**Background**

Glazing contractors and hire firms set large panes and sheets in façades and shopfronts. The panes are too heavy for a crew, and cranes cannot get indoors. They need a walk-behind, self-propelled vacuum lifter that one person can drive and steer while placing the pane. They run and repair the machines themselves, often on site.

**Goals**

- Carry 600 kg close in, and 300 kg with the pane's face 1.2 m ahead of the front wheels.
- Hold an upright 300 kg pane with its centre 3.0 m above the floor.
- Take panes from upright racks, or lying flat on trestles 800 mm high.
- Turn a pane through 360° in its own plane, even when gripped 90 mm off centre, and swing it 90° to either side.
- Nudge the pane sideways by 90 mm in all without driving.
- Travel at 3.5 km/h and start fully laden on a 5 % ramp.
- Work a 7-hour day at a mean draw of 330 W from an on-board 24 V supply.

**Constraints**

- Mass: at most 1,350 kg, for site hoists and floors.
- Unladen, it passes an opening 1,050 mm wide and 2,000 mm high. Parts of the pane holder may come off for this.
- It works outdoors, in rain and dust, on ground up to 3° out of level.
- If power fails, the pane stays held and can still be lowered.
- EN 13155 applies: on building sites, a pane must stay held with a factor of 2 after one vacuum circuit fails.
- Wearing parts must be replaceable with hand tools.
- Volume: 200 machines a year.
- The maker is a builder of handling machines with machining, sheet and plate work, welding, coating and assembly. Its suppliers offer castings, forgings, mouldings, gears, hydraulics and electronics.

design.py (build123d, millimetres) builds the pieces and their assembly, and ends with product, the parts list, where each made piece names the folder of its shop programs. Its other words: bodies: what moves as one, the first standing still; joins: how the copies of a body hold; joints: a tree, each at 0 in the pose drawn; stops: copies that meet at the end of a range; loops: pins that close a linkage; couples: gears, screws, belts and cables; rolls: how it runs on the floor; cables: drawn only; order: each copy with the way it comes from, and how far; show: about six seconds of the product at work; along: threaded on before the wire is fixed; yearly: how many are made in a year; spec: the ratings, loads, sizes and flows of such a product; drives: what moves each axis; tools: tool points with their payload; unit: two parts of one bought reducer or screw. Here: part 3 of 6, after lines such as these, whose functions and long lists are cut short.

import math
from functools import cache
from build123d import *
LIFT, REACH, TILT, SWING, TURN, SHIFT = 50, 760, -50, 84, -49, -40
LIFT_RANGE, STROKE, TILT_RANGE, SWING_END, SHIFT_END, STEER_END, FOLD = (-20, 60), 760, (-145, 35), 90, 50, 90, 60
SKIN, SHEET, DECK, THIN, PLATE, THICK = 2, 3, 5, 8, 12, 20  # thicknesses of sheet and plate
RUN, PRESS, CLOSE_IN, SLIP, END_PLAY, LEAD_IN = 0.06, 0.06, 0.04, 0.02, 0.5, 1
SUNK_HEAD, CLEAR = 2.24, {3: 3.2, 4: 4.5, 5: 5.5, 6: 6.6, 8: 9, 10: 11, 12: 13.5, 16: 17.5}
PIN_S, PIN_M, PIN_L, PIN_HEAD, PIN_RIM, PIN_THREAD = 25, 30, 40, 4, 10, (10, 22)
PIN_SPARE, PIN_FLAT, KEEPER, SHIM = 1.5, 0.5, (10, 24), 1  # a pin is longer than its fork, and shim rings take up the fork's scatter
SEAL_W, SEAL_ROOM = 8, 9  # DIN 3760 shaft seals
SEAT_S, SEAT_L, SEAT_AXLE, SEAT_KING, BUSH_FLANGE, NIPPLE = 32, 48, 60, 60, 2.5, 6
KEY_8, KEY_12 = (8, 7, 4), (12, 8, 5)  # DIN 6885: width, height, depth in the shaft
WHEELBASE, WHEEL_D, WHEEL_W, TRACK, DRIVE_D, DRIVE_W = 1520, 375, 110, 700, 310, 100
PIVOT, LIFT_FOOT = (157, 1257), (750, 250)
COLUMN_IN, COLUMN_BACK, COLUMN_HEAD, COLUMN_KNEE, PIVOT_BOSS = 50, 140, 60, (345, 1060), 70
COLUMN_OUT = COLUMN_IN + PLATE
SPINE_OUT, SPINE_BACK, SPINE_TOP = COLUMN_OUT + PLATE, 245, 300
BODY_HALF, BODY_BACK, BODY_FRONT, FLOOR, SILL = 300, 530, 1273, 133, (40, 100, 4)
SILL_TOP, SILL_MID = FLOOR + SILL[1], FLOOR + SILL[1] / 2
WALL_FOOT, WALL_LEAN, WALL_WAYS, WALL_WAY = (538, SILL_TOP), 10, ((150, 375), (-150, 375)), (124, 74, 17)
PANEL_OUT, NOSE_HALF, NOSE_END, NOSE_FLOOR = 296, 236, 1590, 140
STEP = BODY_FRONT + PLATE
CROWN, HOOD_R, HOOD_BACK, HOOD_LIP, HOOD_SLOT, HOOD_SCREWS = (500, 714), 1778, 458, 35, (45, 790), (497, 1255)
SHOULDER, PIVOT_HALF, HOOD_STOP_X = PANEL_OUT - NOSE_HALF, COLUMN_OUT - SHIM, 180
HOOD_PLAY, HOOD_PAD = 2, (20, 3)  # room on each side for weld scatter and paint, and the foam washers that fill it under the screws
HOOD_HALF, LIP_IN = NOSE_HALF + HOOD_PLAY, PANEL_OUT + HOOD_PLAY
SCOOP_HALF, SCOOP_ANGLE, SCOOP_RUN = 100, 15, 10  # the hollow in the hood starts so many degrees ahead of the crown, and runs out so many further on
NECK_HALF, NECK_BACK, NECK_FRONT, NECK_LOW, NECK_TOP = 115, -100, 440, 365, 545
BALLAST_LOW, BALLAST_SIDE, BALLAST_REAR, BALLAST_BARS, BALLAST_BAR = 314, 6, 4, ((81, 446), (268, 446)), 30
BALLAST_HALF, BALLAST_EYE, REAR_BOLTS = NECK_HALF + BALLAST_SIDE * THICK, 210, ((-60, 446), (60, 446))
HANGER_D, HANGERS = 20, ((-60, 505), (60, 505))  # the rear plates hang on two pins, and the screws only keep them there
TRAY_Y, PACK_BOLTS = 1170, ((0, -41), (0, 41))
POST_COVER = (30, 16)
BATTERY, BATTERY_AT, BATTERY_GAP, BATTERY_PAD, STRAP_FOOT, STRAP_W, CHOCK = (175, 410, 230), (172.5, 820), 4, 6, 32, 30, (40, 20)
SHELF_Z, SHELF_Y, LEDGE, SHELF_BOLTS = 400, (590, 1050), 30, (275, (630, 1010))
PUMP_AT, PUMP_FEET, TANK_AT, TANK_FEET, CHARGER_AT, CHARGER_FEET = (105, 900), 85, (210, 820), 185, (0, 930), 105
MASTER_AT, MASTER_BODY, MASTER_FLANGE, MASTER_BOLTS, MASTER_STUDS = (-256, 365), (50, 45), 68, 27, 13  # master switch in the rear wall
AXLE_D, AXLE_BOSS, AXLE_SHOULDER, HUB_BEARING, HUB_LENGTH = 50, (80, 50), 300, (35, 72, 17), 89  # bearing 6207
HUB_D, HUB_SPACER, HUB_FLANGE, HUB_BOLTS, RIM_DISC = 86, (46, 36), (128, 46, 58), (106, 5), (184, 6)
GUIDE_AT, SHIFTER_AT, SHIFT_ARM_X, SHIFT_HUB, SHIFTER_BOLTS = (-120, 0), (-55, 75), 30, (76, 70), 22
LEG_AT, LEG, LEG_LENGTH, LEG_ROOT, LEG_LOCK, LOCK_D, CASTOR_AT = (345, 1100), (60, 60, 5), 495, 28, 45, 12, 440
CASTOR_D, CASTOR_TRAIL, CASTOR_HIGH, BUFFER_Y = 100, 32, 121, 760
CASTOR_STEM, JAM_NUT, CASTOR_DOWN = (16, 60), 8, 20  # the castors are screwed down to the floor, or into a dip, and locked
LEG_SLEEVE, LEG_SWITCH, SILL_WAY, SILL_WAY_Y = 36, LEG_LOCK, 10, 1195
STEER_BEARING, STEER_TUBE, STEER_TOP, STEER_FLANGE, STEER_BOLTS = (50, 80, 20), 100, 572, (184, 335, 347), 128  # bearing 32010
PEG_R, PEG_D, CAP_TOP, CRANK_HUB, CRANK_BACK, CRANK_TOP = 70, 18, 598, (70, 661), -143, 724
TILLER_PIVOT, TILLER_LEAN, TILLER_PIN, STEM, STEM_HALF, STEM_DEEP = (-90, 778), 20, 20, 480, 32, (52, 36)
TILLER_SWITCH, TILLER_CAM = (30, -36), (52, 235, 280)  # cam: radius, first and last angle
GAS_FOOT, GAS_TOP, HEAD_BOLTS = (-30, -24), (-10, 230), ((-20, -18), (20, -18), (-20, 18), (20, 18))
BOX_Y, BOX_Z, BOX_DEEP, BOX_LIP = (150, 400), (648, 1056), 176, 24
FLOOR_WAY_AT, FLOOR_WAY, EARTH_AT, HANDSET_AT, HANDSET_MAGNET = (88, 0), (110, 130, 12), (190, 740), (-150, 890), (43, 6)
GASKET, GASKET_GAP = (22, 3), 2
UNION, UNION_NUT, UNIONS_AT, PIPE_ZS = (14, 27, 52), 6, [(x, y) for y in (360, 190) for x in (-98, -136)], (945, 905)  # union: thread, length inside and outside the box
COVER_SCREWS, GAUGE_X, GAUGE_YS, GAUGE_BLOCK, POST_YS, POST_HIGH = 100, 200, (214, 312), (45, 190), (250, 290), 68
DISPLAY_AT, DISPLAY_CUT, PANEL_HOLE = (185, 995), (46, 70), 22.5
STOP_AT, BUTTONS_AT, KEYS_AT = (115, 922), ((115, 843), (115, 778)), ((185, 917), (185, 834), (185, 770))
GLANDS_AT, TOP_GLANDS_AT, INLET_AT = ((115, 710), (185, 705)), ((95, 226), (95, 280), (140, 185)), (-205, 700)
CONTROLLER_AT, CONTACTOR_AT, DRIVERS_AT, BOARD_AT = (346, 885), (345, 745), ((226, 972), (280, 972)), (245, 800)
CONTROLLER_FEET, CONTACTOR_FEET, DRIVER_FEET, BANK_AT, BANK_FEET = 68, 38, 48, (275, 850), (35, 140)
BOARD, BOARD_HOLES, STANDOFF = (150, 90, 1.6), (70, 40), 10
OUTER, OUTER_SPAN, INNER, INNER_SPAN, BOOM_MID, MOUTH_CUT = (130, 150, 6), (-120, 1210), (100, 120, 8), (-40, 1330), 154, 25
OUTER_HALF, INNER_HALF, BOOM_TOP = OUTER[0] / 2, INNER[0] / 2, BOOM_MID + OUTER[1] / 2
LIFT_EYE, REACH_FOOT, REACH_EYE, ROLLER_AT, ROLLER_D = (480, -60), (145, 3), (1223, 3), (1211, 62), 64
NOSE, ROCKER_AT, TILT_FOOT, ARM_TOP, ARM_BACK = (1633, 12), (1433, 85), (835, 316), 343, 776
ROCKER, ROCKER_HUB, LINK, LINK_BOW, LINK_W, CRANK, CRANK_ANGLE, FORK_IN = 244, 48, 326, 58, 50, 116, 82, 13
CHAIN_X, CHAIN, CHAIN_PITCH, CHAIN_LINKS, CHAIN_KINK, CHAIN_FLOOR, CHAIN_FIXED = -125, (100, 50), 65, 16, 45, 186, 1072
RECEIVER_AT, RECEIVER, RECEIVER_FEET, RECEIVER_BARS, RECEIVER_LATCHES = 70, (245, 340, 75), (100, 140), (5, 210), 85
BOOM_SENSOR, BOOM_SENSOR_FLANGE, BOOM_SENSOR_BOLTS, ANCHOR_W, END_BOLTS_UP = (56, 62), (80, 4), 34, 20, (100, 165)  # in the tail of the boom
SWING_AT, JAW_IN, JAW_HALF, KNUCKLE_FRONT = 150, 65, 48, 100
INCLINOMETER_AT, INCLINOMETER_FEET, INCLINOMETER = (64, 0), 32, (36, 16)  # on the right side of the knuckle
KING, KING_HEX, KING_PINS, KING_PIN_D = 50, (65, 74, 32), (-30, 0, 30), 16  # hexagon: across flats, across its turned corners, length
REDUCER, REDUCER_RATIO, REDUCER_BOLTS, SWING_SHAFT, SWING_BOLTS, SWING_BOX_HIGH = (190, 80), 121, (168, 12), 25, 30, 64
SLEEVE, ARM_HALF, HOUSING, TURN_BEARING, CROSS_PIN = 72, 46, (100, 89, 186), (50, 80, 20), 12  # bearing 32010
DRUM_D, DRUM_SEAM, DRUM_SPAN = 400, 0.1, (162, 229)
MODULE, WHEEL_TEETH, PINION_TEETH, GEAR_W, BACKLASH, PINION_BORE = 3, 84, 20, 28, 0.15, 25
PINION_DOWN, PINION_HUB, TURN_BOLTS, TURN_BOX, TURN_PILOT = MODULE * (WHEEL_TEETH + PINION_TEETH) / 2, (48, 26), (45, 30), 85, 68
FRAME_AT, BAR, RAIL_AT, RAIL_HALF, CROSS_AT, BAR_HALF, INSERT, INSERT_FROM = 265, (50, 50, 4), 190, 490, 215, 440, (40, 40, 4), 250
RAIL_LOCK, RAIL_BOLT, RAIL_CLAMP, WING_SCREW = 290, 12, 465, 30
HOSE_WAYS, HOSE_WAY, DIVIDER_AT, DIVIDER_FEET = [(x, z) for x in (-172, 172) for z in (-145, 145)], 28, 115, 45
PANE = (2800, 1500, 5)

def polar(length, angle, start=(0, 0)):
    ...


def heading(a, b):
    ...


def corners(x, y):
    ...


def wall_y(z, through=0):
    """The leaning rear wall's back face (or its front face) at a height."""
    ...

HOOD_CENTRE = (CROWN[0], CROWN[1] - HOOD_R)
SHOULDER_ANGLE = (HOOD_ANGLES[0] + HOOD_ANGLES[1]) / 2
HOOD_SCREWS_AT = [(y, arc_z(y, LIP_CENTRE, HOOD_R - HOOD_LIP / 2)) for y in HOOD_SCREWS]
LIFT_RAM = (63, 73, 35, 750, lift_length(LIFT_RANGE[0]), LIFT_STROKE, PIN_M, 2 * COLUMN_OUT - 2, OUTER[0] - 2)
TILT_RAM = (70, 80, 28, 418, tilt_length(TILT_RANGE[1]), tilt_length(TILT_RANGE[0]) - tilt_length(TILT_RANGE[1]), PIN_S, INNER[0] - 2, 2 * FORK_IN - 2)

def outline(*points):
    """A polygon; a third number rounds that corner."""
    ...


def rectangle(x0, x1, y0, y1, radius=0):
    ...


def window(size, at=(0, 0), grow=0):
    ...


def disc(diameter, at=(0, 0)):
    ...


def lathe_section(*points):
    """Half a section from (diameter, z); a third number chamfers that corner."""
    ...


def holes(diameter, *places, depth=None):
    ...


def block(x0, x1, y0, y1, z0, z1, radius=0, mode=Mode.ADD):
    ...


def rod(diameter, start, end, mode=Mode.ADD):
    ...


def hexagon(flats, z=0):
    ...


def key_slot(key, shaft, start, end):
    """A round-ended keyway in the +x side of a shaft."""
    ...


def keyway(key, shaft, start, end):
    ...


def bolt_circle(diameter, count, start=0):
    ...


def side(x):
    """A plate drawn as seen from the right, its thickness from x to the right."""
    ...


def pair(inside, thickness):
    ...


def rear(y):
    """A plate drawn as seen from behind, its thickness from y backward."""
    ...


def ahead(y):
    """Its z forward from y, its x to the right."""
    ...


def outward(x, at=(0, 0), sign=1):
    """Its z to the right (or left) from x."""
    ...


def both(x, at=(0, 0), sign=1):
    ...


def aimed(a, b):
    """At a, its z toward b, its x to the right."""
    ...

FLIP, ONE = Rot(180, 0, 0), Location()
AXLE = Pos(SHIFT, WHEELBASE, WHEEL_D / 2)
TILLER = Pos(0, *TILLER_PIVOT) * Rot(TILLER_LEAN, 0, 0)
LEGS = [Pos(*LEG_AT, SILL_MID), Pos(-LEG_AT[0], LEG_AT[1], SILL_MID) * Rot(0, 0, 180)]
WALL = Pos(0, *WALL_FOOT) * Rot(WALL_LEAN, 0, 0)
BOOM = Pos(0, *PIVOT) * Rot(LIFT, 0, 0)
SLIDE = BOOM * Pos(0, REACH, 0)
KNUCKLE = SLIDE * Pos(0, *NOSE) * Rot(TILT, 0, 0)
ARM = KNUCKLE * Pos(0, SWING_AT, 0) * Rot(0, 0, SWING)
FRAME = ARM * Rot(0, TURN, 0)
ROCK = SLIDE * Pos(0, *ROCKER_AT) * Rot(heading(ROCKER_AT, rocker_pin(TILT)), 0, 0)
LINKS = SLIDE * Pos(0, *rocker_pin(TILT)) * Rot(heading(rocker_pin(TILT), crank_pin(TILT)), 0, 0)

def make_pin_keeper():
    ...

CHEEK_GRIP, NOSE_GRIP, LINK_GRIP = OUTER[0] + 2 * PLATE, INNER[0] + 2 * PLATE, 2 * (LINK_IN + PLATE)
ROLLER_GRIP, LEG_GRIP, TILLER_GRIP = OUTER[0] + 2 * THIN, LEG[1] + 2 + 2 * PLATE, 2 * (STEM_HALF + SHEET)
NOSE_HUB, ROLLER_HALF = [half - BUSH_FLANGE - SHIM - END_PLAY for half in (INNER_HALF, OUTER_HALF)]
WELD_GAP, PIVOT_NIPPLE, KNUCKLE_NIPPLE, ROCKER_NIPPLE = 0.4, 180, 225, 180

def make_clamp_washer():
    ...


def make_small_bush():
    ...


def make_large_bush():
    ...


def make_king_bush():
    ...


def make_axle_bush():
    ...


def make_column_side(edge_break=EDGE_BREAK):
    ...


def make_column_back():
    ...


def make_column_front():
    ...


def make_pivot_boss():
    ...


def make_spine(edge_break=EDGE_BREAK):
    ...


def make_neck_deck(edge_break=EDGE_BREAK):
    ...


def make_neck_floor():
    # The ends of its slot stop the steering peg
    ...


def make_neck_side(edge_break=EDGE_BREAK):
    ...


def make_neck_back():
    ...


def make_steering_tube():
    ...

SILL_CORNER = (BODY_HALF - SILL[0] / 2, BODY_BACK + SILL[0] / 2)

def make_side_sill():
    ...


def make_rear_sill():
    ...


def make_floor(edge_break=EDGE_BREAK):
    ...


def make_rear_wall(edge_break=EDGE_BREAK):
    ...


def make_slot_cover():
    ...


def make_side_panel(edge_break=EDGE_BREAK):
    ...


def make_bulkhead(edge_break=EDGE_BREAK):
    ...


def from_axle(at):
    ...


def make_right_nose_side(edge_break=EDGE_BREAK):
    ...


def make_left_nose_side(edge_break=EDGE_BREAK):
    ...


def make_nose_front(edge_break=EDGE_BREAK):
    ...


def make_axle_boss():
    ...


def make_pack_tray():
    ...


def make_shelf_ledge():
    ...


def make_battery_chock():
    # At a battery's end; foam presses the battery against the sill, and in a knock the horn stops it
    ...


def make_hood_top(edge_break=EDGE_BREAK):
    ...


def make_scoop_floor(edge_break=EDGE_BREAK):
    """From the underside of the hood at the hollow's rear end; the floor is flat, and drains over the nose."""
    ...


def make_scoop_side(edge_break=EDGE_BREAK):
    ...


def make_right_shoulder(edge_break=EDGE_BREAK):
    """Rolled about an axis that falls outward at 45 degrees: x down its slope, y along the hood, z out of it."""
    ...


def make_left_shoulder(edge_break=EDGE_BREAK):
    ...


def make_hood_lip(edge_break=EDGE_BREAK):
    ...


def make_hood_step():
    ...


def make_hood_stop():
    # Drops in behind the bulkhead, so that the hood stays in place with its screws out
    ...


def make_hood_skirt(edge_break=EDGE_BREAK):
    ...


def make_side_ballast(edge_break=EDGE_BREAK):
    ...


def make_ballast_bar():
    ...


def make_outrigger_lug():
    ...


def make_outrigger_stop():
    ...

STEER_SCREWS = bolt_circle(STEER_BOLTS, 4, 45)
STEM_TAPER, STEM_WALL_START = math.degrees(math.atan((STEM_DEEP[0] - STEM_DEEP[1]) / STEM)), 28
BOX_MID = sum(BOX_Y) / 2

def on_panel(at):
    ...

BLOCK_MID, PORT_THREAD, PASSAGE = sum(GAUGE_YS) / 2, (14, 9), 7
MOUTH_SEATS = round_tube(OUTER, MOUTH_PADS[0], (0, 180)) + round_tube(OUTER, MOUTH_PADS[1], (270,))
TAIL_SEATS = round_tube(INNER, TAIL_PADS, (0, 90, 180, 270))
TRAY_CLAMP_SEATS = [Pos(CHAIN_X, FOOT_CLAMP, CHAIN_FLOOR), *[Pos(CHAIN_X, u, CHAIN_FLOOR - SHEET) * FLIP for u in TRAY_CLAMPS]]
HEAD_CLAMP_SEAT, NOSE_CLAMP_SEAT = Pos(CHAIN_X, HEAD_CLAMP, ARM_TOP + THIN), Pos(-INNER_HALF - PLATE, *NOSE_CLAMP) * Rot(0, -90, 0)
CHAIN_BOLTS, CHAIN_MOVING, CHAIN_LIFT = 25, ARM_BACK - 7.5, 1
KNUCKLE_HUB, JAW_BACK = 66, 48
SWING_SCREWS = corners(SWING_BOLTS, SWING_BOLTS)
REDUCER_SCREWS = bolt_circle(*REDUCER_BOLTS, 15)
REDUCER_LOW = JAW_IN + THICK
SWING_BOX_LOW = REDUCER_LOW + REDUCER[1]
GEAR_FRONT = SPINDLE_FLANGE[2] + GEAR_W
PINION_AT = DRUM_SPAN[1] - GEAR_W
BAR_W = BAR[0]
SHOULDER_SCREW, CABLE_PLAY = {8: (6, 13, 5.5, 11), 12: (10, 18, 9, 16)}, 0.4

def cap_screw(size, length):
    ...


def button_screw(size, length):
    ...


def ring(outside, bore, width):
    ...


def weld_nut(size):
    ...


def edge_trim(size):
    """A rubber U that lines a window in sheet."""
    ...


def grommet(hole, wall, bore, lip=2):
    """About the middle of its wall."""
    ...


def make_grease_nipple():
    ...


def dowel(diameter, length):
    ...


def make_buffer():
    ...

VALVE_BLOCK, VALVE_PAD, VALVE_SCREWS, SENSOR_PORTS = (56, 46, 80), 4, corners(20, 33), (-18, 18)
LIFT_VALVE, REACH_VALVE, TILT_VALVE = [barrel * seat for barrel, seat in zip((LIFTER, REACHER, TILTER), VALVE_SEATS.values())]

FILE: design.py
def holding_valve(ram):
    """Counterbalance valves, drawn toward +y, which their seats turn to the barrel's -y or -x side; only the tilt cylinder's pipe to the rod end is drawn"""
    (w, h, length), low, far = VALVE_BLOCK, ram[1] / 2, ram[3] - 115
    with BuildPart() as part:
        block(-w / 2, w / 2, low + VALVE_PAD, low + h, -length / 2, length / 2, 3)
        holes(CLEAR[6], *[ahead(0) * Pos(*at) for at in VALVE_SCREWS])
        rod(22, (-w / 2 - 18, low + h / 2, -18), (w / 2, low + h / 2, -18))
        rod(22, (-w / 2, low + h / 2, 18), (w / 2 + 18, low + h / 2, 18))
        if ram is LIFT_RAM:
            holes(PORT_THREAD[0], *[ahead(low + h) * Pos(0, z) for z in SENSOR_PORTS], depth=PORT_THREAD[1])
        if ram is TILT_RAM:
            rod(10, (0, low + 22, 0), (0, low + 22, far))
            rod(18, (0, low, far), (0, low + 40, far))
    return part.part


SHIFTER = (32, 42, 20, 170)  # bore, barrel, rod, length


def make_shift_barrel():
    bore, outside, shaft, length = SHIFTER
    with BuildPart() as part:
        block(-32, 32, -32, 32, 0, 18, 6)
        revolve(lathe_section((0, 0), (outside, 0), (outside, length), (shaft + 0.1, length), (shaft + 0.1, length - 20), (bore, length - 20), (bore, length - 45 - 2 * SHIFT_END), (0, length - 45 - 2 * SHIFT_END)))
        holes(8, *corners(SHIFTER_BOLTS, SHIFTER_BOLTS))
    return part.part


def make_shift_rod():
    """From the shoulder that bears on the shift arm."""
    bore, _, shaft, length = SHIFTER
    face = PLATE - NOSE_HALF + length - 20 - SHIFT_END - (SHIFT_ARM_X - PLATE / 2)
    with BuildPart() as part:
        revolve(lathe_section((0, 36), (16, 36, 1), (16, 0), (shaft, 0), (shaft, face), (bore - 0.1, face), (bore - 0.1, face - 25), (0, face - 25)))
    return part.part


# ---------------------------------------------------------------- bought wheels
def tyre(diameter, width, bore, lugs):
    # The tread as plain staggered grooves
    half, wall = width / 2, (diameter + bore) / 2
    with BuildPart() as part:
        section = [(bore, half - 16), (bore + 30, half - 4), (wall, half), (diameter - 30, half - 3), (diameter - 6, half - 14), (diameter, half - 32)]
        revolve(lathe_section(*section, *[(d, -z) for d, z in section[::-1]]))
        for s in (1, -1):
            with Locations((0, 0, s * (half / 2 + 4))):
                with PolarLocations(diameter / 2, lugs, 90 / lugs * (2 + s)):
                    Box(22, 15, half, mode=Mode.SUBTRACT)
    return part.part


def rim_lips(bore, width):
    """The outside of a rim, whose lips hold the tyre's beads."""
    half = [(bore, width / 2 - 16), (bore + 10, width / 2 - 12), (bore + 10, width / 2 - 10), (bore - 8, width / 2 - 10)]
    return [(d, -z) for d, z in half[::-1]] + half


def make_front_tyre():
    return tyre(WHEEL_D, WHEEL_W, RIM_DISC[0], 22)


RIM_FACE = AXLE_SHOULDER + HUB_FLANGE[2] - TRACK / 2


def make_front_rim():
    (diameter, thick), low = RIM_DISC, RIM_FACE
    with BuildPart() as part:
        revolve(lathe_section((HUB_D + 0.5, low), (diameter - 8, low), *rim_lips(diameter, WHEEL_W), (diameter - 8, low + thick), (HUB_D + 0.5, low + thick)))
        holes(CLEAR[10], *bolt_circle(*HUB_BOLTS))
        holes(16, *bolt_circle(150, 5))
        for at in bolt_circle(150, 5, 36):
            extrude(Pos(*at) * hexagon(16, low + thick), 8)
    return part.part


DRIVE_CASE = 168


def make_drive_tyre():
    return tyre(DRIVE_D, DRIVE_W, DRIVE_CASE + 24, 18)


def make_drive_hub():
    with BuildPart() as part:
        revolve(lathe_section((DRIVE_CASE + 0.2, -34), (DRIVE_CASE + 16, -34), *rim_lips(DRIVE_CASE + 24, DRIVE_W), (DRIVE_CASE + 16, 34), (DRIVE_CASE + 0.2, 34)))
    return part.part


def make_drive_motor():
    """Motor and planetary gear lie through the wheel, on a bracket from the steering flange; about the wheel's centre."""
    top = STEER_FLANGE[1] - DRIVE_D / 2
    with BuildPart() as part:
        revolve(Rot(0, 90, 0) * lathe_section((0, -52), (DRIVE_CASE + 10, -52, 4), (DRIVE_CASE + 10, -34.5), (DRIVE_CASE, -34.5), (DRIVE_CASE, 34.5), (DRIVE_CASE + 10, 34.5),
                                              (DRIVE_CASE + 10, 76), (150, 76), (150, 118, 8), (0, 118)), Axis.X)
        block(54, 74, -52, 52, 0, top - 1)
        rod(184, (0, 0, top - 18), (0, 0, top))
        block(76, 112, -28, 28, 60, 100, 4)
        holes(10, *[(*at, top) for at in STEER_SCREWS], depth=17)
    return part.part


def make_drive_brake():
    with BuildPart() as part:
        revolve(lathe_section((0, 0), (106, 0), (106, 56, 6), (0, 56)))
    return part.part


def make_castor_stem():
    """Turned by the hexagon of its top plate."""
    size, length = CASTOR_STEM
    with BuildPart() as part:
        revolve(lathe_section((0, length), (size, length, 1), (size, -8), (20, -8), (20, -16.4), (34, -16.4), (34, -21), (0, -21)))
        extrude(hexagon(50), -8)
    return part.part


CASTOR_AXLE = (-CASTOR_TRAIL, CASTOR_D / 2 - CASTOR_HIGH)


def make_castor_fork():
    y, z = CASTOR_AXLE
    with BuildPart() as part:
        extrude(Plane.YZ * outline((30, -8.2), (30, -30), (y + 12, z - 12, 8), (y - 16, z - 12, 8), (y - 4, -8.2)), 24, both=True)
        block(-20, 20, -70, 70, -120, -16.2, mode=Mode.SUBTRACT)
        holes(20.2, (0, 0))
        rod(12, (-29, y, z), (29, y, z))
    return part.part


def make_castor_wheel():
    with BuildPart() as part:
        half = [(12.2, 19.5), (30, 19.5), (34, 10), (70, 10), (74, 16), (CASTOR_D, 16, 5)]
        revolve(lathe_section(*half, *[(p[0], -p[1], *p[2:]) for p in half[::-1]]))
    return part.part


# ---------------------------------------------------------------- bought tiller head, on top of the stem
GRIP, THROTTLE_AT = Pos(0, -25, 62) * Rot(-TILLER_LEAN - 10, 0, 0), (-166, 29)


@cache
def tiller_head():
    with BuildPart() as part:
        extrude(GRIP * outline((-44, 25, 20), (44, 25, 20), (132, -90, 45), (132, -192, 40), (-132, -192, 40), (-132, -90, 45)), 17, both=True)
        for s in (1, -1):
            extrude(GRIP * outline((s * 50, -42, 8), (s * 106, -102, 22), (s * 106, -160, 18), (s * 50, -160, 10)), 20, both=True, mode=Mode.SUBTRACT)
        fillet([e for e in part.edges() if abs(abs(Plane(GRIP).to_local_coords(e @ 0.5).Z) - 17) < 0.01], 7)
        loft([GRIP * rear(y) * rectangle(-w, w, low, high, 14) for y, w, low, high in ((18, 36, -16, 16), (-50, 43, -28, 50), (-125, 43, -30, 56), (-182, 41, -28, 48))])
        loft([rectangle(-STEM_HALF - SHEET, STEM_HALF + SHEET, -STEM_DEEP[1], STEM_DEEP[1], 8), Pos(0, -20, 62) * rectangle(-34, 34, -40, 38, 14)])
        for s in (1, -1):  # the throttle's knobs and their wings
            knob = GRIP * outward(0, THROTTLE_AT, s)
            extrude(knob * disc(50), 62)
            extrude(knob * Pos(0, 0, 48) * rectangle(0, 44, -6, 6, 5), 22)
        holes(CLEAR[6], *HEAD_BOLTS)
        for at in HEAD_BOLTS:
            rod(11, (*at, 8), (*at, 150), Mode.SUBTRACT)
    return part.part


def head_shell(keep):
    with BuildPart() as part:
        add(tiller_head())
        split(bisect_by=Plane(GRIP).offset(2), keep=keep)
    return part.part


def make_belly_button():
    with BuildPart() as part:
        extrude(GRIP * side(0) * outline((-160, -34, 8), (-160, 58, 8), (-220, 52, 40), (-220, -32, 38)), 46, both=True)
        add(tiller_head(), mode=Mode.SUBTRACT)
    return part.part


# ---------------------------------------------------------------- bought gear motors of the head
REDUCER_HUB, REDUCER_SEAT, SWING_WORM, SWING_BOX_BACK = 100, 16, (44, 40), -62
LIMIT_HIGH, GEARBOX_BOSS, TURN_WORM = 24, 5, (66, 50)
SWING_KEY = (REDUCER[1] + 8, REDUCER[1] + 53)


def make_swing_reducer_case():
    """z = 0 on the knuckle; sunk screws go through its ring gear."""
    diameter, high = REDUCER
    with BuildPart() as part:
        revolve(lathe_section((REDUCER_HUB + 0.2, 0), (diameter, 0, 1), (diameter, high, 2), (SWING_SHAFT + 0.2, high), (SWING_SHAFT + 0.2, KING_HEX[2] + 10.2), (REDUCER_HUB + 0.2, KING_HEX[2] + 10.2)))
        with Locations(*[(*at, high) for at in REDUCER_SCREWS]):
            CounterBoreHole(CLEAR[10] / 2, 8.5, REDUCER_SEAT)
        holes(8, *[(*at, high) for at in SWING_SCREWS], depth=20)
    return part.part


def make_swing_reducer_output():
    with BuildPart() as part:
        extrude(Pos(0, 0, 0.5) * disc(REDUCER_HUB), KING_HEX[2] + 5.3)
        extrude(hexagon(KING_HEX[0]), KING_HEX[2] + 2, mode=Mode.SUBTRACT)
    return part.part


def make_swing_reducer_input():
    with BuildPart() as part:
        low, top = KING_HEX[2] + 6, SWING_KEY[1] + 5
        revolve(lathe_section((0, low), (40, low), (40, low + 4), (SWING_SHAFT - SLIP, low + 4), (SWING_SHAFT - SLIP, top, LEAD_IN), (0, top)))
        key_slot(KEY_8, SWING_SHAFT, *SWING_KEY)
    return part.part


def make_swing_gearbox():
    """A ribbed worm gear case on the reducer; its worm lies along y, on the right."""
    (x, front), high = SWING_WORM, SWING_BOX_HIGH
    with BuildPart() as part:
        block(-56, 56, SWING_BOX_BACK, front, 0, high, 12)
        for y in (-38, -19, 0, 19):
            block(-62, 62, y - 3, y + 3, 6, high - 6)
        rod(56, (x, SWING_BOX_BACK, high / 2), (x, front, high / 2))
        rod(60, (0, 0, high), (0, 0, high + GEARBOX_BOSS))
        holes(40.2, (0, 0, 0), depth=high - 2)
        holes(CLEAR[8], *SWING_SCREWS)
    return part.part


def make_swing_output():
    with BuildPart() as part:
        extrude(Pos(0, 0, 0.5) * disc(40), SWING_BOX_HIGH - 3)
        holes(SWING_SHAFT, (0, 0))
        keyway(KEY_8, SWING_SHAFT, 0, SWING_BOX_HIGH)
    return part.part


def make_swing_motor():
    with BuildPart() as part:
        revolve(lathe_section((0, 0), (60, 0), (60, 100, 4), (0, 100)))
    return part.part


def make_swing_brake():
    with BuildPart() as part:
        revolve(lathe_section((0, 0), (56, 0), (56, 26, 3), (0, 26)))
    return part.part


def make_limit_switch():
    # Geared cams on a gearbox's shaft; each end of the range opens a contact, so no count can be lost
    with BuildPart() as part:
        revolve(lathe_section((0, 0), (48, 0), (48, LIMIT_HIGH, 3), (0, LIMIT_HIGH)))
    return part.part


def make_turn_gearbox():
    """About its output axis, z = 0 on the drum's back, in which its spigot sets the centre distance; its worm lies across, below."""
    with BuildPart() as part:
        block(-60, 60, -58, 84, -TURN_BOX, 0, 10)
        end, worm = TURN_WORM
        rod(62, (-78, worm, -TURN_BOX / 2), (end, worm, -TURN_BOX / 2))
        rod(90, (-78, worm, -TURN_BOX / 2 - 6), (-68, worm, -TURN_BOX / 2 - 6))
        rod(72, (0, 0, -TURN_BOX - GEARBOX_BOSS), (0, 0, -TURN_BOX))
        revolve(lathe_section((0, 0), (TURN_PILOT - SLIP, 0), (TURN_PILOT - SLIP, THIN - 1, LEAD_IN), (0, THIN - 1)))
        holes(35.2, (0, 0, THIN), depth=THIN + TURN_BOX - 4)
        holes(CLEAR[8], *corners(*TURN_BOLTS))
    return part.part

PINION_KEY = (PINION_AT - PINION_HUB[1] + 3, PINION_AT + GEAR_W - 6)


def make_turn_output():
    with BuildPart() as part:
        shoulder, end = PINION_AT - PINION_HUB[1], PINION_AT + GEAR_W - 2
        revolve(lathe_section((0, DRUM_SPAN[0] - TURN_BOX + 5), (35, DRUM_SPAN[0] - TURN_BOX + 5), (35, shoulder), (PINION_BORE - SLIP, shoulder), (PINION_BORE - SLIP, end, 1), (0, end)))
        key_slot(KEY_8, PINION_BORE, *PINION_KEY)
    return part.part


def make_turn_motor():
    with BuildPart() as part:
        revolve(lathe_section((0, 0), (88, 0), (88, 12), (84, 12), (84, 160, 6), (50, 160), (50, 172, 3), (0, 172)))
    return part.part


# ---------------------------------------------------------------- bought units under the hood and in the boxes
def make_battery():
    w, length, high = BATTERY
    with BuildPart() as part:
        block(-w / 2, w / 2, -length / 2, length / 2, 0, high, 6)
        chamfer(part.edges().group_by(Axis.Z)[-1], 4)
        for x in (-55, 55):
            extrude(Pos(0, 0, high) * window((POST_COVER[0], POST_COVER[0], 6), (x, 35 - length / 2)), POST_COVER[1])
    return part.part


# The foam is drawn at its free thickness; the battery squeezes it by a third.
def make_battery_pad():
    half = BATTERY[1] / 2 + BATTERY_GAP
    with BuildPart() as part:
        inside = half - BATTERY_PAD
        section = outline((-half, -150), (-inside, -150), (-inside, -BATTERY_PAD), (inside, -BATTERY_PAD), (inside, -150), (half, -150), (half, 0, SHEET), (-half, 0, SHEET))
        extrude(Plane.YZ * section, STRAP_W / 2, both=True)
    return part.part


def make_spine_pad():
    with BuildPart() as part:
        block(0, 200, -STRAP_W / 2, STRAP_W / 2, 0, 16)
    return part.part


def make_power_pack():
    """Motor and its contactor on the right, pump block in the middle, tank on the left."""
    with BuildPart() as part:
        block(-35, 35, -60, 60, 0, 150, 5)
        rod(118, (35, 0, 88), (235, 0, 88))
        rod(168, (-35, 0, 88), (-275, 0, 88))
        rod(50, (150, 0, 140), (150, 0, 195))
        rod(40, (-220, 0, 160), (-220, 0, 195))
        holes(10, *PACK_BOLTS, depth=22)
    return part.part


def footed(reach, width, thick, screw):
    """The base strip of a unit, with a hole at each end."""
    block(-width / 2, width / 2, -reach - 8, reach + 8, 0, thick, 4)
    holes(CLEAR[screw], (0, -reach), (0, reach))


def make_vacuum_pump():
    with BuildPart() as part:
        footed(PUMP_FEET, 70, 3, 5)
        block(-34, 34, -70, -5, 3, 105, 8)
        rod(64, (0, -5, 42), (0, 70, 42))
    return part.part


def make_vacuum_reservoir():
    with BuildPart() as part:
        footed(TANK_FEET, 60, 3, 5)
        block(-22, 22, -120, 120, 3, 20)
        revolve(Pos(0, 0, 64) * Rot(-90, 0, 0) * lathe_section((0, -170), (110, -170, 22), (110, 170, 22), (0, 170)), Axis((0, 0, 64), (0, 1, 0)))
    return part.part


def boxed_unit(reach, width, high):
    with BuildPart() as part:
        footed(reach, width, 3, 5)
        block(-width / 2, width / 2, 10 - reach, reach - 10, 3, high, 5)
    return part.part


def finned_unit(reach, width, high, screw):
    with BuildPart() as part:
        footed(reach, width, 3, screw)
        block(-width / 2, width / 2, 10 - reach, reach - 10, 3, high, 4)
        for k in range(-2, 3):
            block(k * width / 6 - 2, k * width / 6 + 2, -reach, reach, high - 6, high, mode=Mode.SUBTRACT)
    return part.part


def make_main_contactor():
    with BuildPart() as part:
        footed(CONTACTOR_FEET, 50, 3, 5)
        block(-25, 25, -28, 28, 3, 70, 5)
        for y in (-15, 15):
            rod(8, (0, y, 70), (0, y, 84))
    return part.part


BANK_FOOT, BANK_BLOCK, COIL_X, COIL_YS = 9, (45, 120, 76), 20, (-90, -30, 30, 90)


def make_valve_bank():
    """Cartridges in one manifold: y down, z off the plate. Coils, override knobs and the hand pump's socket all face the box's opening; the pump's lever is clipped to the side."""
    w, length, high = BANK_BLOCK
    with BuildPart() as part:
        block(-w, w, -BANK_FEET[1] - 12, BANK_FEET[1] + 12, 0, BANK_FOOT, 4)
        block(-w, w, -length, length, BANK_FOOT, high)
        for x, y, coils in (*[(COIL_X, y, 64) for y in COIL_YS], (-COIL_X, 60, 34)):
            with Locations((x, y, high)):
                add(Solid.revolve(lathe_section((0, 0), (36, 0), (36, coils, 2), (10, coils), (10, coils + 8), (22, coils + 8), (22, coils + 16, 2), (0, coils + 16)), 360, Axis.Z))
        rod(34, (-COIL_X, -60, high), (-COIL_X, -60, high + 40))
        rod(20, (-COIL_X, -60, high), (-COIL_X, -60, high + 78))
        holes(14, (-COIL_X, -60, high + 78), depth=34)
        rod(14, (-w - 12, -30, high - 8), (-w - 12, length, high - 8))
        for y in (0, length - 30):
            block(-w - 12, -w, y - 6, y + 6, high - 12, high - 4)
        holes(CLEAR[6], *corners(*BANK_FEET))
    return part.part


def make_vacuum_divider():
    with BuildPart() as part:
        footed(DIVIDER_FEET, 26, 3, 5)
        block(-13, 13, -34, 34, 3, 28, 3)
    return part.part


# ---------------------------------------------------------------- bought controls and fittings
def panel_device(head, high, deep):
    """For a 22 mm hole; its nut runs on M22 x 1.5."""
    with BuildPart() as part:
        revolve(lathe_section((0, high), (head, high, 0.12 * head), (head, 0.45 * high), (29, 0.4 * high), (29, 0), (22, 0), (22, -deep), (0, -deep)))
    return part.part


def make_key_switch():
    with BuildPart() as part:
        add(panel_device(31, 10, 30))
        block(-2.5, 2.5, -11, 11, 10, 26, 1)
    return part.part


def make_earth_lug():
    with BuildPart() as part:
        extrude([disc(12), rectangle(-3, 3, -22, 0)], 1.5)
        holes(6.4, (0, 0))
    return part.part


@cache
def gland(size, cable, *bores):
    """Its seal is drawn closed on the cable, or on several."""
    with BuildPart() as part:
        extrude(hexagon(size + 5), 18)
        extrude(disc(size), -12)
        holes(cable + CABLE_PLAY, *bores or [(0, 0)])
    return part.part


@cache
def inductive_switch():
    """z = 0 on the back of the plate that it looks through; its nut is drawn with it."""
    with BuildPart() as part:
        rod(8, (0, 0, 0.5 - THIN), (0, 0, 22))
        extrude(hexagon(13), 4)
    return part.part


def make_master_switch():
    # z = 0 on the wall; its four studs are inside
    (diameter, deep), half = MASTER_BODY, MASTER_FLANGE / 2
    with BuildPart() as part:
        block(-half, half, -half, half, 0, 4, 6)
        revolve(lathe_section((0, 16), (46, 16, 3), (46, 2), (diameter, 2), (diameter, -deep, 2), (0, -deep)))
        block(-5, 5, -26, 26, 16, 34, 4)
        for at in corners(MASTER_STUDS, MASTER_STUDS):
            rod(10, (*at, -deep), (*at, -deep - 12))
        holes(CLEAR[4], *corners(MASTER_BOLTS, MASTER_BOLTS))
    return part.part


def make_bulkhead_union():
    # ISO 8434-1, 8L; the hose's nut and ferrule are drawn with it
    size, inside, outside = UNION
    with BuildPart() as part:
        revolve(lathe_section((0, outside), (17, outside, 1), (17, 26), (size, 26), (size, -inside, 1), (0, -inside)))
        extrude(hexagon(19), 7)
        extrude(hexagon(17, 11), 13)
        holes(6, (0, 0))
    return part.part


def make_boom_sensor():
    # z = 0 on the boom's end; the drum of its wire is inside the boom
    (width, deep), (flange, thick) = BOOM_SENSOR, BOOM_SENSOR_FLANGE
    with BuildPart() as part:
        extrude(window((flange, flange, 6)), thick)
        extrude(window((width, width, 4)), -deep)
        rod(12, (0, -20, 0), (0, -20, thick + 8))
        holes(CLEAR[4], *corners(BOOM_SENSOR_BOLTS, BOOM_SENSOR_BOLTS))
    return part.part


def make_radio_handset():
    # Parked on the valve box
    with BuildPart() as part:
        block(-35, 35, -100, 100, 0, 38, 12)
        rod(30, (0, -100, 20), (0, -120, 20))
        with Locations((0, 0, 38)), GridLocations(30, 28, 2, 6):
            Cylinder(9, 6)
    return part.part


def make_handset_magnet():
    with BuildPart() as part:
        extrude(disc(HANDSET_MAGNET[0]), HANDSET_MAGNET[1])
    return part.part


def make_display():
    w, h = DISPLAY_CUT[0] / 2, DISPLAY_CUT[1] / 2
    with BuildPart() as part:
        block(-w, w, -h, h, -28, 0, 2)
        block(-w - 9, w + 9, -h - 10, h + 10, 0, 5, 4)
        block(-w, w, -h + 6, h, 4, 5, 2, Mode.SUBTRACT)
        for s in (1, -1):  # spring arms with barbs, behind the panel
            block(*sorted((s * (w - 3.5), s * (w - 1.2))), -11, 11, -26, -1, mode=Mode.SUBTRACT)
            for y in (-11, 10):
                block(*sorted((s * (w - 2), s * w)), y, y + 1, -26, -1, mode=Mode.SUBTRACT)
            block(*sorted((s * (w - 2), s * w)), -11, 11, -2, -1, mode=Mode.SUBTRACT)
            extrude(Plane.XZ * outline((s * w, -SKIN - 0.1), (s * (w + 0.7), -SKIN - 0.1), (s * w, -SKIN - 5)), 10, both=True)
    return part.part


FITTING, SENSOR_HIGH, FILTER_PORT = 14, 50, (101, 45)


def port_stem(length):
    """A hexagon over an M14 x 1.5 stub."""
    extrude(hexagon(19), length)
    extrude(disc(14), -8)


def make_vacuum_gauge():
    with BuildPart() as part:
        port_stem(16)
        rod(70, (-14, 0, 48), (16, 0, 48))
        rod(62, (14, 0, 48), (16, 0, 48), Mode.SUBTRACT)
        block(13, 15, -1.5, 1.5, 42, 74)
    return part.part


def make_vacuum_switch():
    with BuildPart() as part:
        port_stem(10)
        block(-15, 15, -15, 15, 10, 40, 3)
    return part.part


def make_release_valve():
    """Joins its stub to the reservoir's hose below, or to the open air through the silencer on top, and stays where its last pulse left it."""
    with BuildPart() as part:
        port_stem(8)
        block(-13, 13, -16, 16, 8, 58, 3)
        rod(14, (0, -16, 28), (0, -36, 28))
        holes(PASSAGE, (0, 0, 32), depth=40)
        holes(PASSAGE, rear(-36) * Pos(0, 28), depth=36)
    return part.part


def make_line_fitting():
    with BuildPart() as part:
        port_stem(FITTING)
        holes(8 + CABLE_PLAY, (0, 0))
    return part.part


def make_pressure_sensor():
    with BuildPart() as part:
        port_stem(10)
        rod(18, (0, 0, 10), (0, 0, SENSOR_HIGH))
    return part.part


def make_cup_valve():
    with BuildPart() as part:
        port_stem(10)
        rod(18, (0, 0, 10), (0, 0, 42))
        block(-3, 3, 0, 26, 20, 32, 1)
        holes(8, (0, 0))
    return part.part


def make_vacuum_filter():
    with BuildPart() as part:
        revolve(lathe_section((0, 0), (44, 0, 3), (44, 90), (50, 90), (50, 112), (40, 112), (40, 168, 4), (0, 168)))
        extrude(Pos(0, 0, FILTER_PORT[0]) * rear(0) * hexagon(17), FILTER_PORT[1] - 10)
        rod(13, (0, 0, FILTER_PORT[0]), (0, -FILTER_PORT[1], FILTER_PORT[0]))
        holes(6, (0, 0, 0), depth=12)
    return part.part


def make_receiver_case():
    (w, length, high), low = RECEIVER, 32
    with BuildPart() as part:
        block(-w / 2 + 3, w / 2 - 3, -length / 2 + 3, length / 2 - 3, low, low + high - 25, 16)
        for at in corners(*RECEIVER_FEET):
            rod(30, (*at, 0), (*at, low))
        holes(6, *corners(*RECEIVER_FEET), depth=12)
        rod(30, (-50, -length / 2 - 22, low + 24), (-50, 0, low + 24))
        rod(16, (-60, 0, low + 30), (-60, length / 2 + 25, low + 30))
        rod(6, (-60, 0, low + 30), (-60, length / 2 + 110, low + 30))
        rod(24, (25, 0, low + 26), (25, length / 2 + 16, low + 26))
        for y in (-RECEIVER_LATCHES, RECEIVER_LATCHES):  # the lid's hinges
            rod(10, (2 - w / 2, y - 25, high), (2 - w / 2, y + 25, high))
    return part.part


def make_receiver_lid():
    (w, length, _), low = RECEIVER, RECEIVER[2] + 7
    with BuildPart() as part:
        block(-w / 2, w / 2, -length / 2, length / 2, low, low + 25, 18)
        fillet(part.edges().group_by(Axis.Z)[-1], 10)
        block(-50, 65, -length / 2 + 28, 10, low + 24, low + 25, 5, Mode.SUBTRACT)
    return part.part


def make_receiver_latch():
    with BuildPart() as part:
        block(-22, 22, -14, 14, 0, 7, 3)
        chamfer(part.edges().group_by(Axis.Z)[-1], 2)
    return part.part


def make_receiver_lamp():
    with BuildPart() as part:
        revolve(lathe_section((0, 0), (30, 0), (30, 20, 6), (0, 20)))
    return part.part


CHAIN_LOW, CHAIN_HIGH = [floor + CHAIN[1] / 2 + CHAIN_LIFT for floor in (CHAIN_FLOOR, ARM_TOP + THIN)]
CHAIN_FOOT, CHAIN_BENDS = 8, (-CHAIN_KINK - 1, 1)


def chain_headings(reach):
    """Some links lie in the tray, four make the bend, and the rest run straight to the inner boom."""
    end, span = (CHAIN_MOVING + reach, CHAIN_HIGH), CHAIN_PITCH / math.sin(math.radians(CHAIN_KINK / 2))
    for lying in range(CHAIN_LINKS):
        start, straight = (CHAIN_FIXED - lying * CHAIN_PITCH, CHAIN_LOW), CHAIN_LINKS - lying - 4
        far = math.dist(start, end)
        cosine = (span**2 + far**2 - (straight * CHAIN_PITCH) ** 2) / (2 * span * far)
        chord = heading(start, end) + math.degrees(math.acos(max(cosine, -1)))
        if chord + 1.5 * CHAIN_KINK <= 180:
            return [180] * lying + [chord + (1.5 - k) * CHAIN_KINK for k in range(4)] + [heading(polar(span, chord, start), end)] * straight


def chain_kinks(reach):
    return [round(b - a, 2) for a, b in zip([180, *chain_headings(reach)], chain_headings(reach))]


def chain_places():
    """The first pin of each link, end links included."""
    at, places = (CHAIN_FIXED + CHAIN_PITCH, CHAIN_LOW), []
    for angle in (180, *chain_headings(REACH), 0):
        places.append(BOOM * Pos(CHAIN_X, *at) * Rot(angle, 0, 0))
        at = polar(CHAIN_PITCH, angle, at)
    return places


@cache
def make_chain_link():
    """Along y from its sockets to its studs; +z is the outside of the bend."""
    w, h, wall = CHAIN[0] / 2, CHAIN[1] / 2, 4
    with BuildPart() as part:
        for x in (w - wall, -w):
            block(x, x + wall, 0, CHAIN_PITCH - h - 1, -h, h)
            rod(2 * h, (x, 0, 0), (x + wall, 0, 0))
        for s in (1, -1):
            inner = sorted((s * (w - 2 * wall), s * (w - wall - 0.2)))
            block(*inner, h + 1, CHAIN_PITCH, -h, h)
            block(*sorted((s * (w - 2 * wall), s * w)), h + 1, CHAIN_PITCH - h - 1, -h, h)
            rod(2 * h, *[(x, CHAIN_PITCH, 0) for x in inner])
            rod(16, (s * (w - 2 * wall), CHAIN_PITCH, 0), (s * (w + 1), CHAIN_PITCH, 0))
        block(2 * wall - w, w - 2 * wall, 7, CHAIN_PITCH - 7, h - wall, h)
        block(2 * wall - w, w - 2 * wall, 16, CHAIN_PITCH - 16, -h, wall - h)
        holes(16.2, outward(0))
    return part.part


def chain_end(under):
    """A link with a tapped foot on one side."""
    face = under * (CHAIN[1] / 2 + CHAIN_LIFT)
    with BuildPart() as part:
        add(make_chain_link())
        block(8 - CHAIN[0] / 2, CHAIN[0] / 2 - 8, 16, CHAIN_PITCH - 16, *sorted((face, face - under * CHAIN_FOOT)))
        holes(6, *[(s * CHAIN_BOLTS, CHAIN_PITCH / 2, max(face, face - under * CHAIN_FOOT)) for s in (1, -1)], depth=CHAIN_FOOT)
    return part.part


def make_steel_sheet():
    with BuildPart() as part:
        block(-PANE[0] / 2, PANE[0] / 2, -PANE[1] / 2, PANE[1] / 2, 0, PANE[2])
    return part.part


# ---------------------------------------------------------------- assembly
def copies(piece, *places):
    return [place * piece for place in places]


def pinned(frame, at, grip, flat=0, spare=0):
    """Where a pin, its cap and the cap's screw stand; the head is on the left, its flat at that angle."""
    return [frame * outward(x, at) * Rot(0, 0, flat) for x in (-grip / 2, grip / 2 + spare, grip / 2 + spare + SHEET)]


PIVOT_PIN, NOSE_PIN = pinned(BOOM, (0, 0), CHEEK_GRIP, 90, PIN_SPARE), pinned(SLIDE, NOSE, NOSE_GRIP, 180, PIN_SPARE)
EYE_PIN, FOOT_PIN = pinned(BOOM, LIFT_EYE, CHEEK_GRIP, 90, PIN_SPARE), pinned(ONE, LIFT_FOOT, 2 * SPINE_OUT, 180, PIN_SPARE)
CHEEK_PIN, ROLLER_PIN = pinned(BOOM, REACH_FOOT, CHEEK_GRIP, 180, PIN_SPARE), pinned(BOOM, ROLLER_AT, ROLLER_GRIP, 90, PIN_SPARE)
INNER_PINS = [pinned(SLIDE, at, NOSE_GRIP, flat, PIN_SPARE) for at, flat in ((REACH_EYE, 0), (ROCKER_AT, 180), (TILT_FOOT, 0))]
LINK_PINS = [pinned(LINKS, (u, 0), LINK_GRIP, flat) for u, flat in ((0, 35), (LINK, 145))]
KEEPERS = [places[0] * Pos(diameter / 2 + PIN_FLAT + 0.3, 0, -DECK) for places, diameter in
           ((FOOT_PIN, PIN_M), (PIVOT_PIN, PIN_L), (CHEEK_PIN, PIN_S), (EYE_PIN, PIN_M), (ROLLER_PIN, PIN_S), (NOSE_PIN, PIN_L), *[(p, PIN_S) for p in INNER_PINS + LINK_PINS])]
LEG_PINS = [pinned(leg * Rot(0, 90, 0), (0, 0), LEG_GRIP) for leg in LEGS]
STEM_PIN = pinned(TILLER, (0, 0), TILLER_GRIP)
GUIDE_ENDS = [[None, a, b] for a, b in zip(both(NOSE_HALF, from_axle(GUIDE_AT)), both(NOSE_HALF + SHEET, from_axle(GUIDE_AT)))]
LARGE_CAPS = [PIVOT_PIN, NOSE_PIN, EYE_PIN, FOOT_PIN]
SMALL_CAPS = [CHEEK_PIN, ROLLER_PIN, *INNER_PINS, *LINK_PINS, *LEG_PINS, STEM_PIN, *GUIDE_ENDS]
LEG_LUGS = [Pos(*LEG_AT, SILL_MID + z) for z in (LEG[1] / 2 + 1, -LEG_GRIP / 2)] + [Pos(-LEG_AT[0], LEG_AT[1], SILL_MID + z) * Rot(0, 180, 0) for z in (LEG_GRIP / 2, -LEG[1] / 2 - 1)]
HUBS = [AXLE * place for place in both(AXLE_SHOULDER)]
HUB_SEATS = [hub * Pos(0, 0, z) for hub in HUBS for z in (0, HUB_LENGTH - HUB_BEARING[2])]
WHEELS = [AXLE * place for place in both(TRACK / 2)]
STEER_SEATS = [Pos(0, 0, NECK_LOW + SEAL_ROOM + STEER_BEARING[2]) * FLIP, Pos(0, 0, STEER_TOP - STEER_BEARING[2])]
TURN_SEATS = [ARM * rear(HOUSING[1] + SEAL_ROOM + TURN_BEARING[2]), ARM * ahead(HOUSING[2] - SEAL_ROOM - TURN_BEARING[2])]
DRIVE, STEM_END = Pos(0, 0, DRIVE_D / 2), TILLER * Pos(0, 0, STEM + THIN)
PLATE_FACE = COLUMN_OUT + SKIN + THIN
BOARD_PLACE = outward(PLATE_FACE + STANDOFF, BOARD_AT) * Rot(0, 0, 90)
GAUGES = Pos(GAUGE_X, BLOCK_MID, BOX_Z[1] + POST_HIGH)
RECEIVER_PLACE = BOOM * Pos(0, RECEIVER_AT, BOOM_TOP + THICK + SHEET)
REDUCER_CASE = KNUCKLE * Pos(0, SWING_AT, REDUCER_LOW)
SWING_INPUT = REDUCER_CASE * Rot(0, 0, SWING * REDUCER_RATIO)
SWING_BOX, TURN_CASE = KNUCKLE * Pos(0, SWING_AT, SWING_BOX_LOW), ARM * ahead(DRUM_SPAN[0]) * Pos(0, PINION_DOWN, 0)
TUBES = FRAME * Pos(0, FRAME_AT, 0)
HUB_FACE, LID_FACE = FRAME * ahead(GEAR_FRONT + THIN), FRAME * ahead(FRAME_AT + BAR_W / 2)
RAIL_LOCKS, RAIL_CLAMPS = [[TUBES * Pos(x * along, 0, z * RAIL_AT) * Rot(0, 90 - 90 * z, 0) for x in (1, -1) for z in (1, -1)] for along in (RAIL_LOCK, RAIL_CLAMP)]
PANEL_PLACES = [on_panel(at) for at in (STOP_AT, *BUTTONS_AT, *KEYS_AT, GLANDS_AT[1])]
TOP_GLANDS, UNIONS = [[Pos(*at, BOX_Z[1]) for at in places] for places in (TOP_GLANDS_AT, UNIONS_AT)]
COVER_X, MASTER = COLUMN_OUT + BOX_DEEP + GASKET_GAP, WALL * rear(0) * Pos(*MASTER_AT)
PRESSURE_SENSORS = [LIFT_VALVE * ahead(LIFT_RAM[1] / 2 + VALVE_BLOCK[1]) * Pos(0, z) for z in SENSOR_PORTS]
BOOM_TAIL, ANCHOR = BOOM * Pos(0, 0, BOOM_MID) * rear(OUTER_SPAN[0] - SHEET), SLIDE * Pos(0, INNER_SPAN[0] + DECK + ANCHOR_W / 2, BOOM_MID)
KNUCKLE_SENSOR = KNUCKLE * outward(FORK_IN + PLATE, INCLINOMETER_AT)
SCOOP = Pos(0, *polar(HOOD_R, 90 - SCOOP_ANGLE, HOOD_CENTRE)) * Rot(-SCOOP_ANGLE, 0, 0)
LEG_SWITCHES = [Pos(s * (LEG_AT[0] + LEG_SWITCH), 0, SILL_MID) * ahead(LEG_AT[1] + LEG[0] / 2 + THIN) for s in (1, -1)]
MOUTH_PLACES, TAIL_PLACES = [[frame * Pos(0, 0, BOOM_MID) * ahead(0) * p for p in seats] for frame, seats in ((BOOM, MOUTH_SEATS), (SLIDE, TAIL_SEATS))]
PAD_PLACES = [p * Pos(0, 0, -OUTER[2]) * FLIP for p in MOUTH_PLACES] + TAIL_PLACES
CLAMPS, NOSE_CLAMPS = [SLIDE * HEAD_CLAMP_SEAT, *[BOOM * p for p in TRAY_CLAMP_SEATS]], [SLIDE * NOSE_CLAMP_SEAT]
SWING_LIMIT, TURN_LIMIT = SWING_BOX * Pos(0, 0, SWING_BOX_HIGH + GEARBOX_BOSS), TURN_CASE * outward(TURN_WORM[0], (TURN_WORM[1], -TURN_BOX / 2))
HANDSET = Pos(HANDSET_AT[0], 0, HANDSET_AT[1]) * ahead(BOX_Y[1])
TILLER_SENSOR = Pos(0, *TILLER_PIVOT) * outward(STEM_HALF - END_PLAY - THIN, TILLER_SWITCH, -1)
BOX_FLOORS = [Pos(COLUMN_OUT, BOX_MID, BOX_Z[0]), Pos(-COLUMN_OUT, BOX_MID, BOX_Z[0]) * Rot(0, 0, 180)]
VALVE_BOX_TOP, STEM_FRONT = Pos(-COLUMN_OUT, BOX_MID, BOX_Z[1]) * Rot(0, 180, 0), TILLER * Pos(0, STEM_DEEP[0], 0) * Rot(STEM_TAPER, 0, 0) * rear(0)
NIPPLES = [frame * outward(0) * Rot(0, 0, angle) * outward(hub / 2) for frame, hub, angle in
           ((Pos(0, *PIVOT), PIVOT_BOSS, PIVOT_NIPPLE), (ROCK, ROCKER_HUB, ROCKER_NIPPLE), (KNUCKLE, KNUCKLE_HUB, KNUCKLE_NIPPLE))] + [ARM * outward(HOUSING[0] / 2, (sum(HOUSING[1:]) / 2, 0))]
CHAIN_PLACES, RIGHT_LEFT = chain_places(), (1, -1)
CHOCKS = [Pos(s * BATTERY_AT[0], BATTERY_AT[1], FLOOR + THIN * (s != e)) * Rot(180 * (e < 0), 180 * (s < 0), 0) for s in RIGHT_LEFT for e in (1, -1)]

if __name__ == "__main__":
    assembly = Compound(children=[
        *copies(make_column_side(), *pair(COLUMN_IN, PLATE)),  # Column side
        rear(COLUMN_BACK + THIN) * make_column_back(),  # Column back-1
        aimed((wall_y(CROWN[1]), CROWN[1]), COLUMN_KNEE) * rear(-2) * make_column_front(),  # Column front-1
        outward(-PIVOT_HALF, PIVOT) * make_pivot_boss(),  # Pivot boss-1
        *copies(make_spine(), *pair(COLUMN_OUT, PLATE)),  # Spine
        Pos(0, 0, NECK_TOP - THIN) * make_neck_deck(),  # Neck deck-1
        Pos(0, 0, NECK_LOW) * make_neck_floor(),  # Neck floor-1
        *copies(make_neck_side(), *pair(NECK_HALF - THIN, THIN)),  # Neck side
        rear(NECK_BACK + THICK) * make_neck_back(),  # Neck back-1
        Pos(0, 0, NECK_LOW) * make_steering_tube(),  # Steering tube-1
        *copies(make_side_sill(), *[Plane((s * SILL_CORNER[0], SILL_CORNER[1], SILL_MID), (s, 0, 0), (0, 1, 0)).location for s in RIGHT_LEFT]),  # Side sill
        *copies(make_rear_sill(), *[Plane((s * SILL_CORNER[0], SILL_CORNER[1], SILL_MID), (0, -1, 0), (-s, 0, 0)).location for s in RIGHT_LEFT]),  # Rear sill
        Pos(0, 0, FLOOR - SHEET) * make_floor(),  # Floor-1
        WALL * rear(SHEET) * make_rear_wall(),  # Rear wall-1
        *copies(edge_trim(WALL_WAY), *[WALL * rear(SHEET) * Pos(*at) for at in WALL_WAYS]),  # Wall edge trim
        Pos(0, wall_y(CROWN[1] - SHEET, SHEET), CROWN[1] - SHEET) * make_slot_cover(),  # Slot cover-1
        *copies(make_side_panel(), *pair(PANEL_OUT - SHEET, SHEET)),  # Side panel
        rear(STEP) * make_bulkhead(),  # Bulkhead-1
        side(NOSE_HALF - PLATE) * make_right_nose_side(),  # Right nose side-1
        side(-NOSE_HALF) * make_left_nose_side(),  # Left nose side-1
        rear(NOSE_END - 2) * make_nose_front(),  # Nose front-1
        *copies(make_axle_boss(), *both(NOSE_HALF - AXLE_BOSS[1], from_axle((0, 0)))),  # Axle boss
        Pos(0, TRAY_Y, SILL_TOP) * make_pack_tray(),  # Pack tray-1
        *copies(make_battery_chock(), *CHOCKS),  # Battery chock
        *copies(make_shelf_ledge(), *[Plane((s * (PANEL_OUT - SHEET), sum(SHELF_Y) / 2, SHELF_Z), (-s, 0, 0), (0, -s, 0)).location for s in RIGHT_LEFT]),  # Shelf ledge
        *copies(make_outrigger_lug(), *LEG_LUGS),  # Outrigger lug
        *copies(make_outrigger_stop(), Pos(*LEG_AT, SILL_MID) * ahead(LEG[0] / 2), Pos(-LEG_AT[0], LEG_AT[1], SILL_MID) * ahead(LEG[0] / 2) * Rot(0, 0, 180)),  # Outrigger stop
        *copies(inductive_switch(), *LEG_SWITCHES),  # Outrigger switch
        *copies(grommet(SILL_WAY, SILL[2], 5, 1), *[p for x in (BODY_HALF - SILL[2] / 2, BODY_HALF - SILL[0] + SILL[2] / 2) for p in both(x, (SILL_WAY_Y, SILL_MID))]),  # Sill grommet
        *copies(make_buffer(), *both(BODY_HALF, (BUFFER_Y, SILL_MID))),  # Outrigger buffer
        *copies(make_large_bush(), *both(PIVOT_HALF, PIVOT), *[KNUCKLE * p for p in both(NOSE_HUB)]),  # Large bush
        *copies(ring(PIN_L + 10, PIN_L, SHIM), *both(PIVOT_HALF + BUSH_FLANGE, PIVOT), *[KNUCKLE * p for p in both(NOSE_HUB + BUSH_FLANGE)]),  # Large shim
        *copies(ring(PIN_S + 10, PIN_S, SHIM), *[BOOM * p for p in both(ROLLER_HALF + BUSH_FLANGE, ROLLER_AT)], *[ROCK * p for p in both(NOSE_HUB + BUSH_FLANGE)]),  # Small shim
        *copies(ring(PIN_M + 12, PIN_M, SHIM), *[p[1] * Pos(0, 0, -PIN_SPARE) for p in (EYE_PIN, FOOT_PIN)]),  # Large cap shim
        *copies(ring(PIN_S + 10, PIN_S, SHIM), *[p[1] * Pos(0, 0, -PIN_SPARE) for p in (CHEEK_PIN, INNER_PINS[0], INNER_PINS[2])]),  # Small cap shim
        *copies(make_pin_keeper(), *KEEPERS),  # Pin keeper
        *copies(make_king_bush(), *[KNUCKLE * Pos(0, SWING_AT, 0) * f * Pos(0, 0, -JAW_IN) for f in (ONE, FLIP)]),  # King bush
        *copies(make_grease_nipple(), *NIPPLES),  # Grease nipple
        *copies(make_small_bush(), AXLE * outward(SHIFT_ARM_X + PLATE / 2, GUIDE_AT), *[BOOM * p for p in both(ROLLER_HALF, ROLLER_AT)],
                *[ROCK * p for p in both(NOSE_HUB) + both(FORK_IN + PLATE, (ROCKER, 0))], *[KNUCKLE * p for p in both(FORK_IN + PLATE, polar(CRANK, CRANK_ANGLE))]),  # Small bush
        *copies(make_axle_bush(), *both(NOSE_HALF, from_axle((0, 0)))),  # Axle bush

        Pos(0, *CROWN) * make_hood_top(),  # Hood top-1
        SCOOP * make_scoop_floor(),  # Scoop floor-1
        *copies(make_scoop_side(), *[SCOOP * p for p in pair(SCOOP_HALF, SKIN)]),  # Scoop side
        Pos(HOOD_HALF, *polar(HOOD_R, 90 - SHOULDER_ANGLE, HOOD_CENTRE)) * Rot(-SHOULDER_ANGLE, 45, 0) * make_right_shoulder(),  # Right shoulder-1

        Pos(-HOOD_HALF, *polar(HOOD_R, 90 - SHOULDER_ANGLE, HOOD_CENTRE)) * Rot(-SHOULDER_ANGLE, -45, 0) * make_left_shoulder(),  # Left shoulder-1
        *copies(make_hood_lip(), *pair(LIP_IN, SKIN)),  # Hood lip
        *copies(make_hood_step(), rear(STEP + SKIN + 0.5), Rot(0, 0, 180) * rear(-STEP - 0.5)),  # Hood step
        *copies(make_hood_skirt(), *pair(HOOD_HALF, SKIN)),  # Hood skirt
        *copies(make_hood_stop(), *pair(HOOD_STOP_X, SHEET)),  # Hood stop
        *copies(ring(HOOD_PAD[0], CLEAR[6], HOOD_PAD[1]), *[p for at in HOOD_SCREWS_AT for p in both(PANEL_OUT, at)]),  # Hood pad
        *copies(button_screw(6, 16), *[p for at in HOOD_SCREWS_AT for p in both(LIP_IN + SKIN, at)]),  # Hood screw
        *copies(weld_nut(6), *[p for at in HOOD_SCREWS_AT for p in both(PANEL_OUT - SHEET, at, -1)], *[Pos(GAUGE_X - 35, y, BOX_Z[1] - SHEET) * FLIP for y in POST_YS]),  # Weld nut

        *copies(make_ballast_bar(), *[outward(0, at) for at in BALLAST_BARS]),  # Ballast bar
        *copies(make_side_ballast(), *[p for k in range(BALLAST_SIDE) for p in pair(NECK_HALF + k * THICK, THICK)]),  # Side ballast
        *copies(make_clamp_washer(), *[p for at in BALLAST_BARS for p in both(BALLAST_HALF, at)], Pos(0, 0, CRANK_HUB[1])),  # Clamp washer
        *copies(cap_screw(12, 30), *[p for at in BALLAST_BARS for p in both(BALLAST_HALF + THIN, at)], Pos(0, 0, CRANK_HUB[1] + THIN)),  # Clamp screw
        *copies(dowel(HANGER_D, (BALLAST_REAR + 1) * THICK), *[rear(NECK_BACK + THICK) * Pos(*at) for at in HANGERS]),  # Ballast hanger
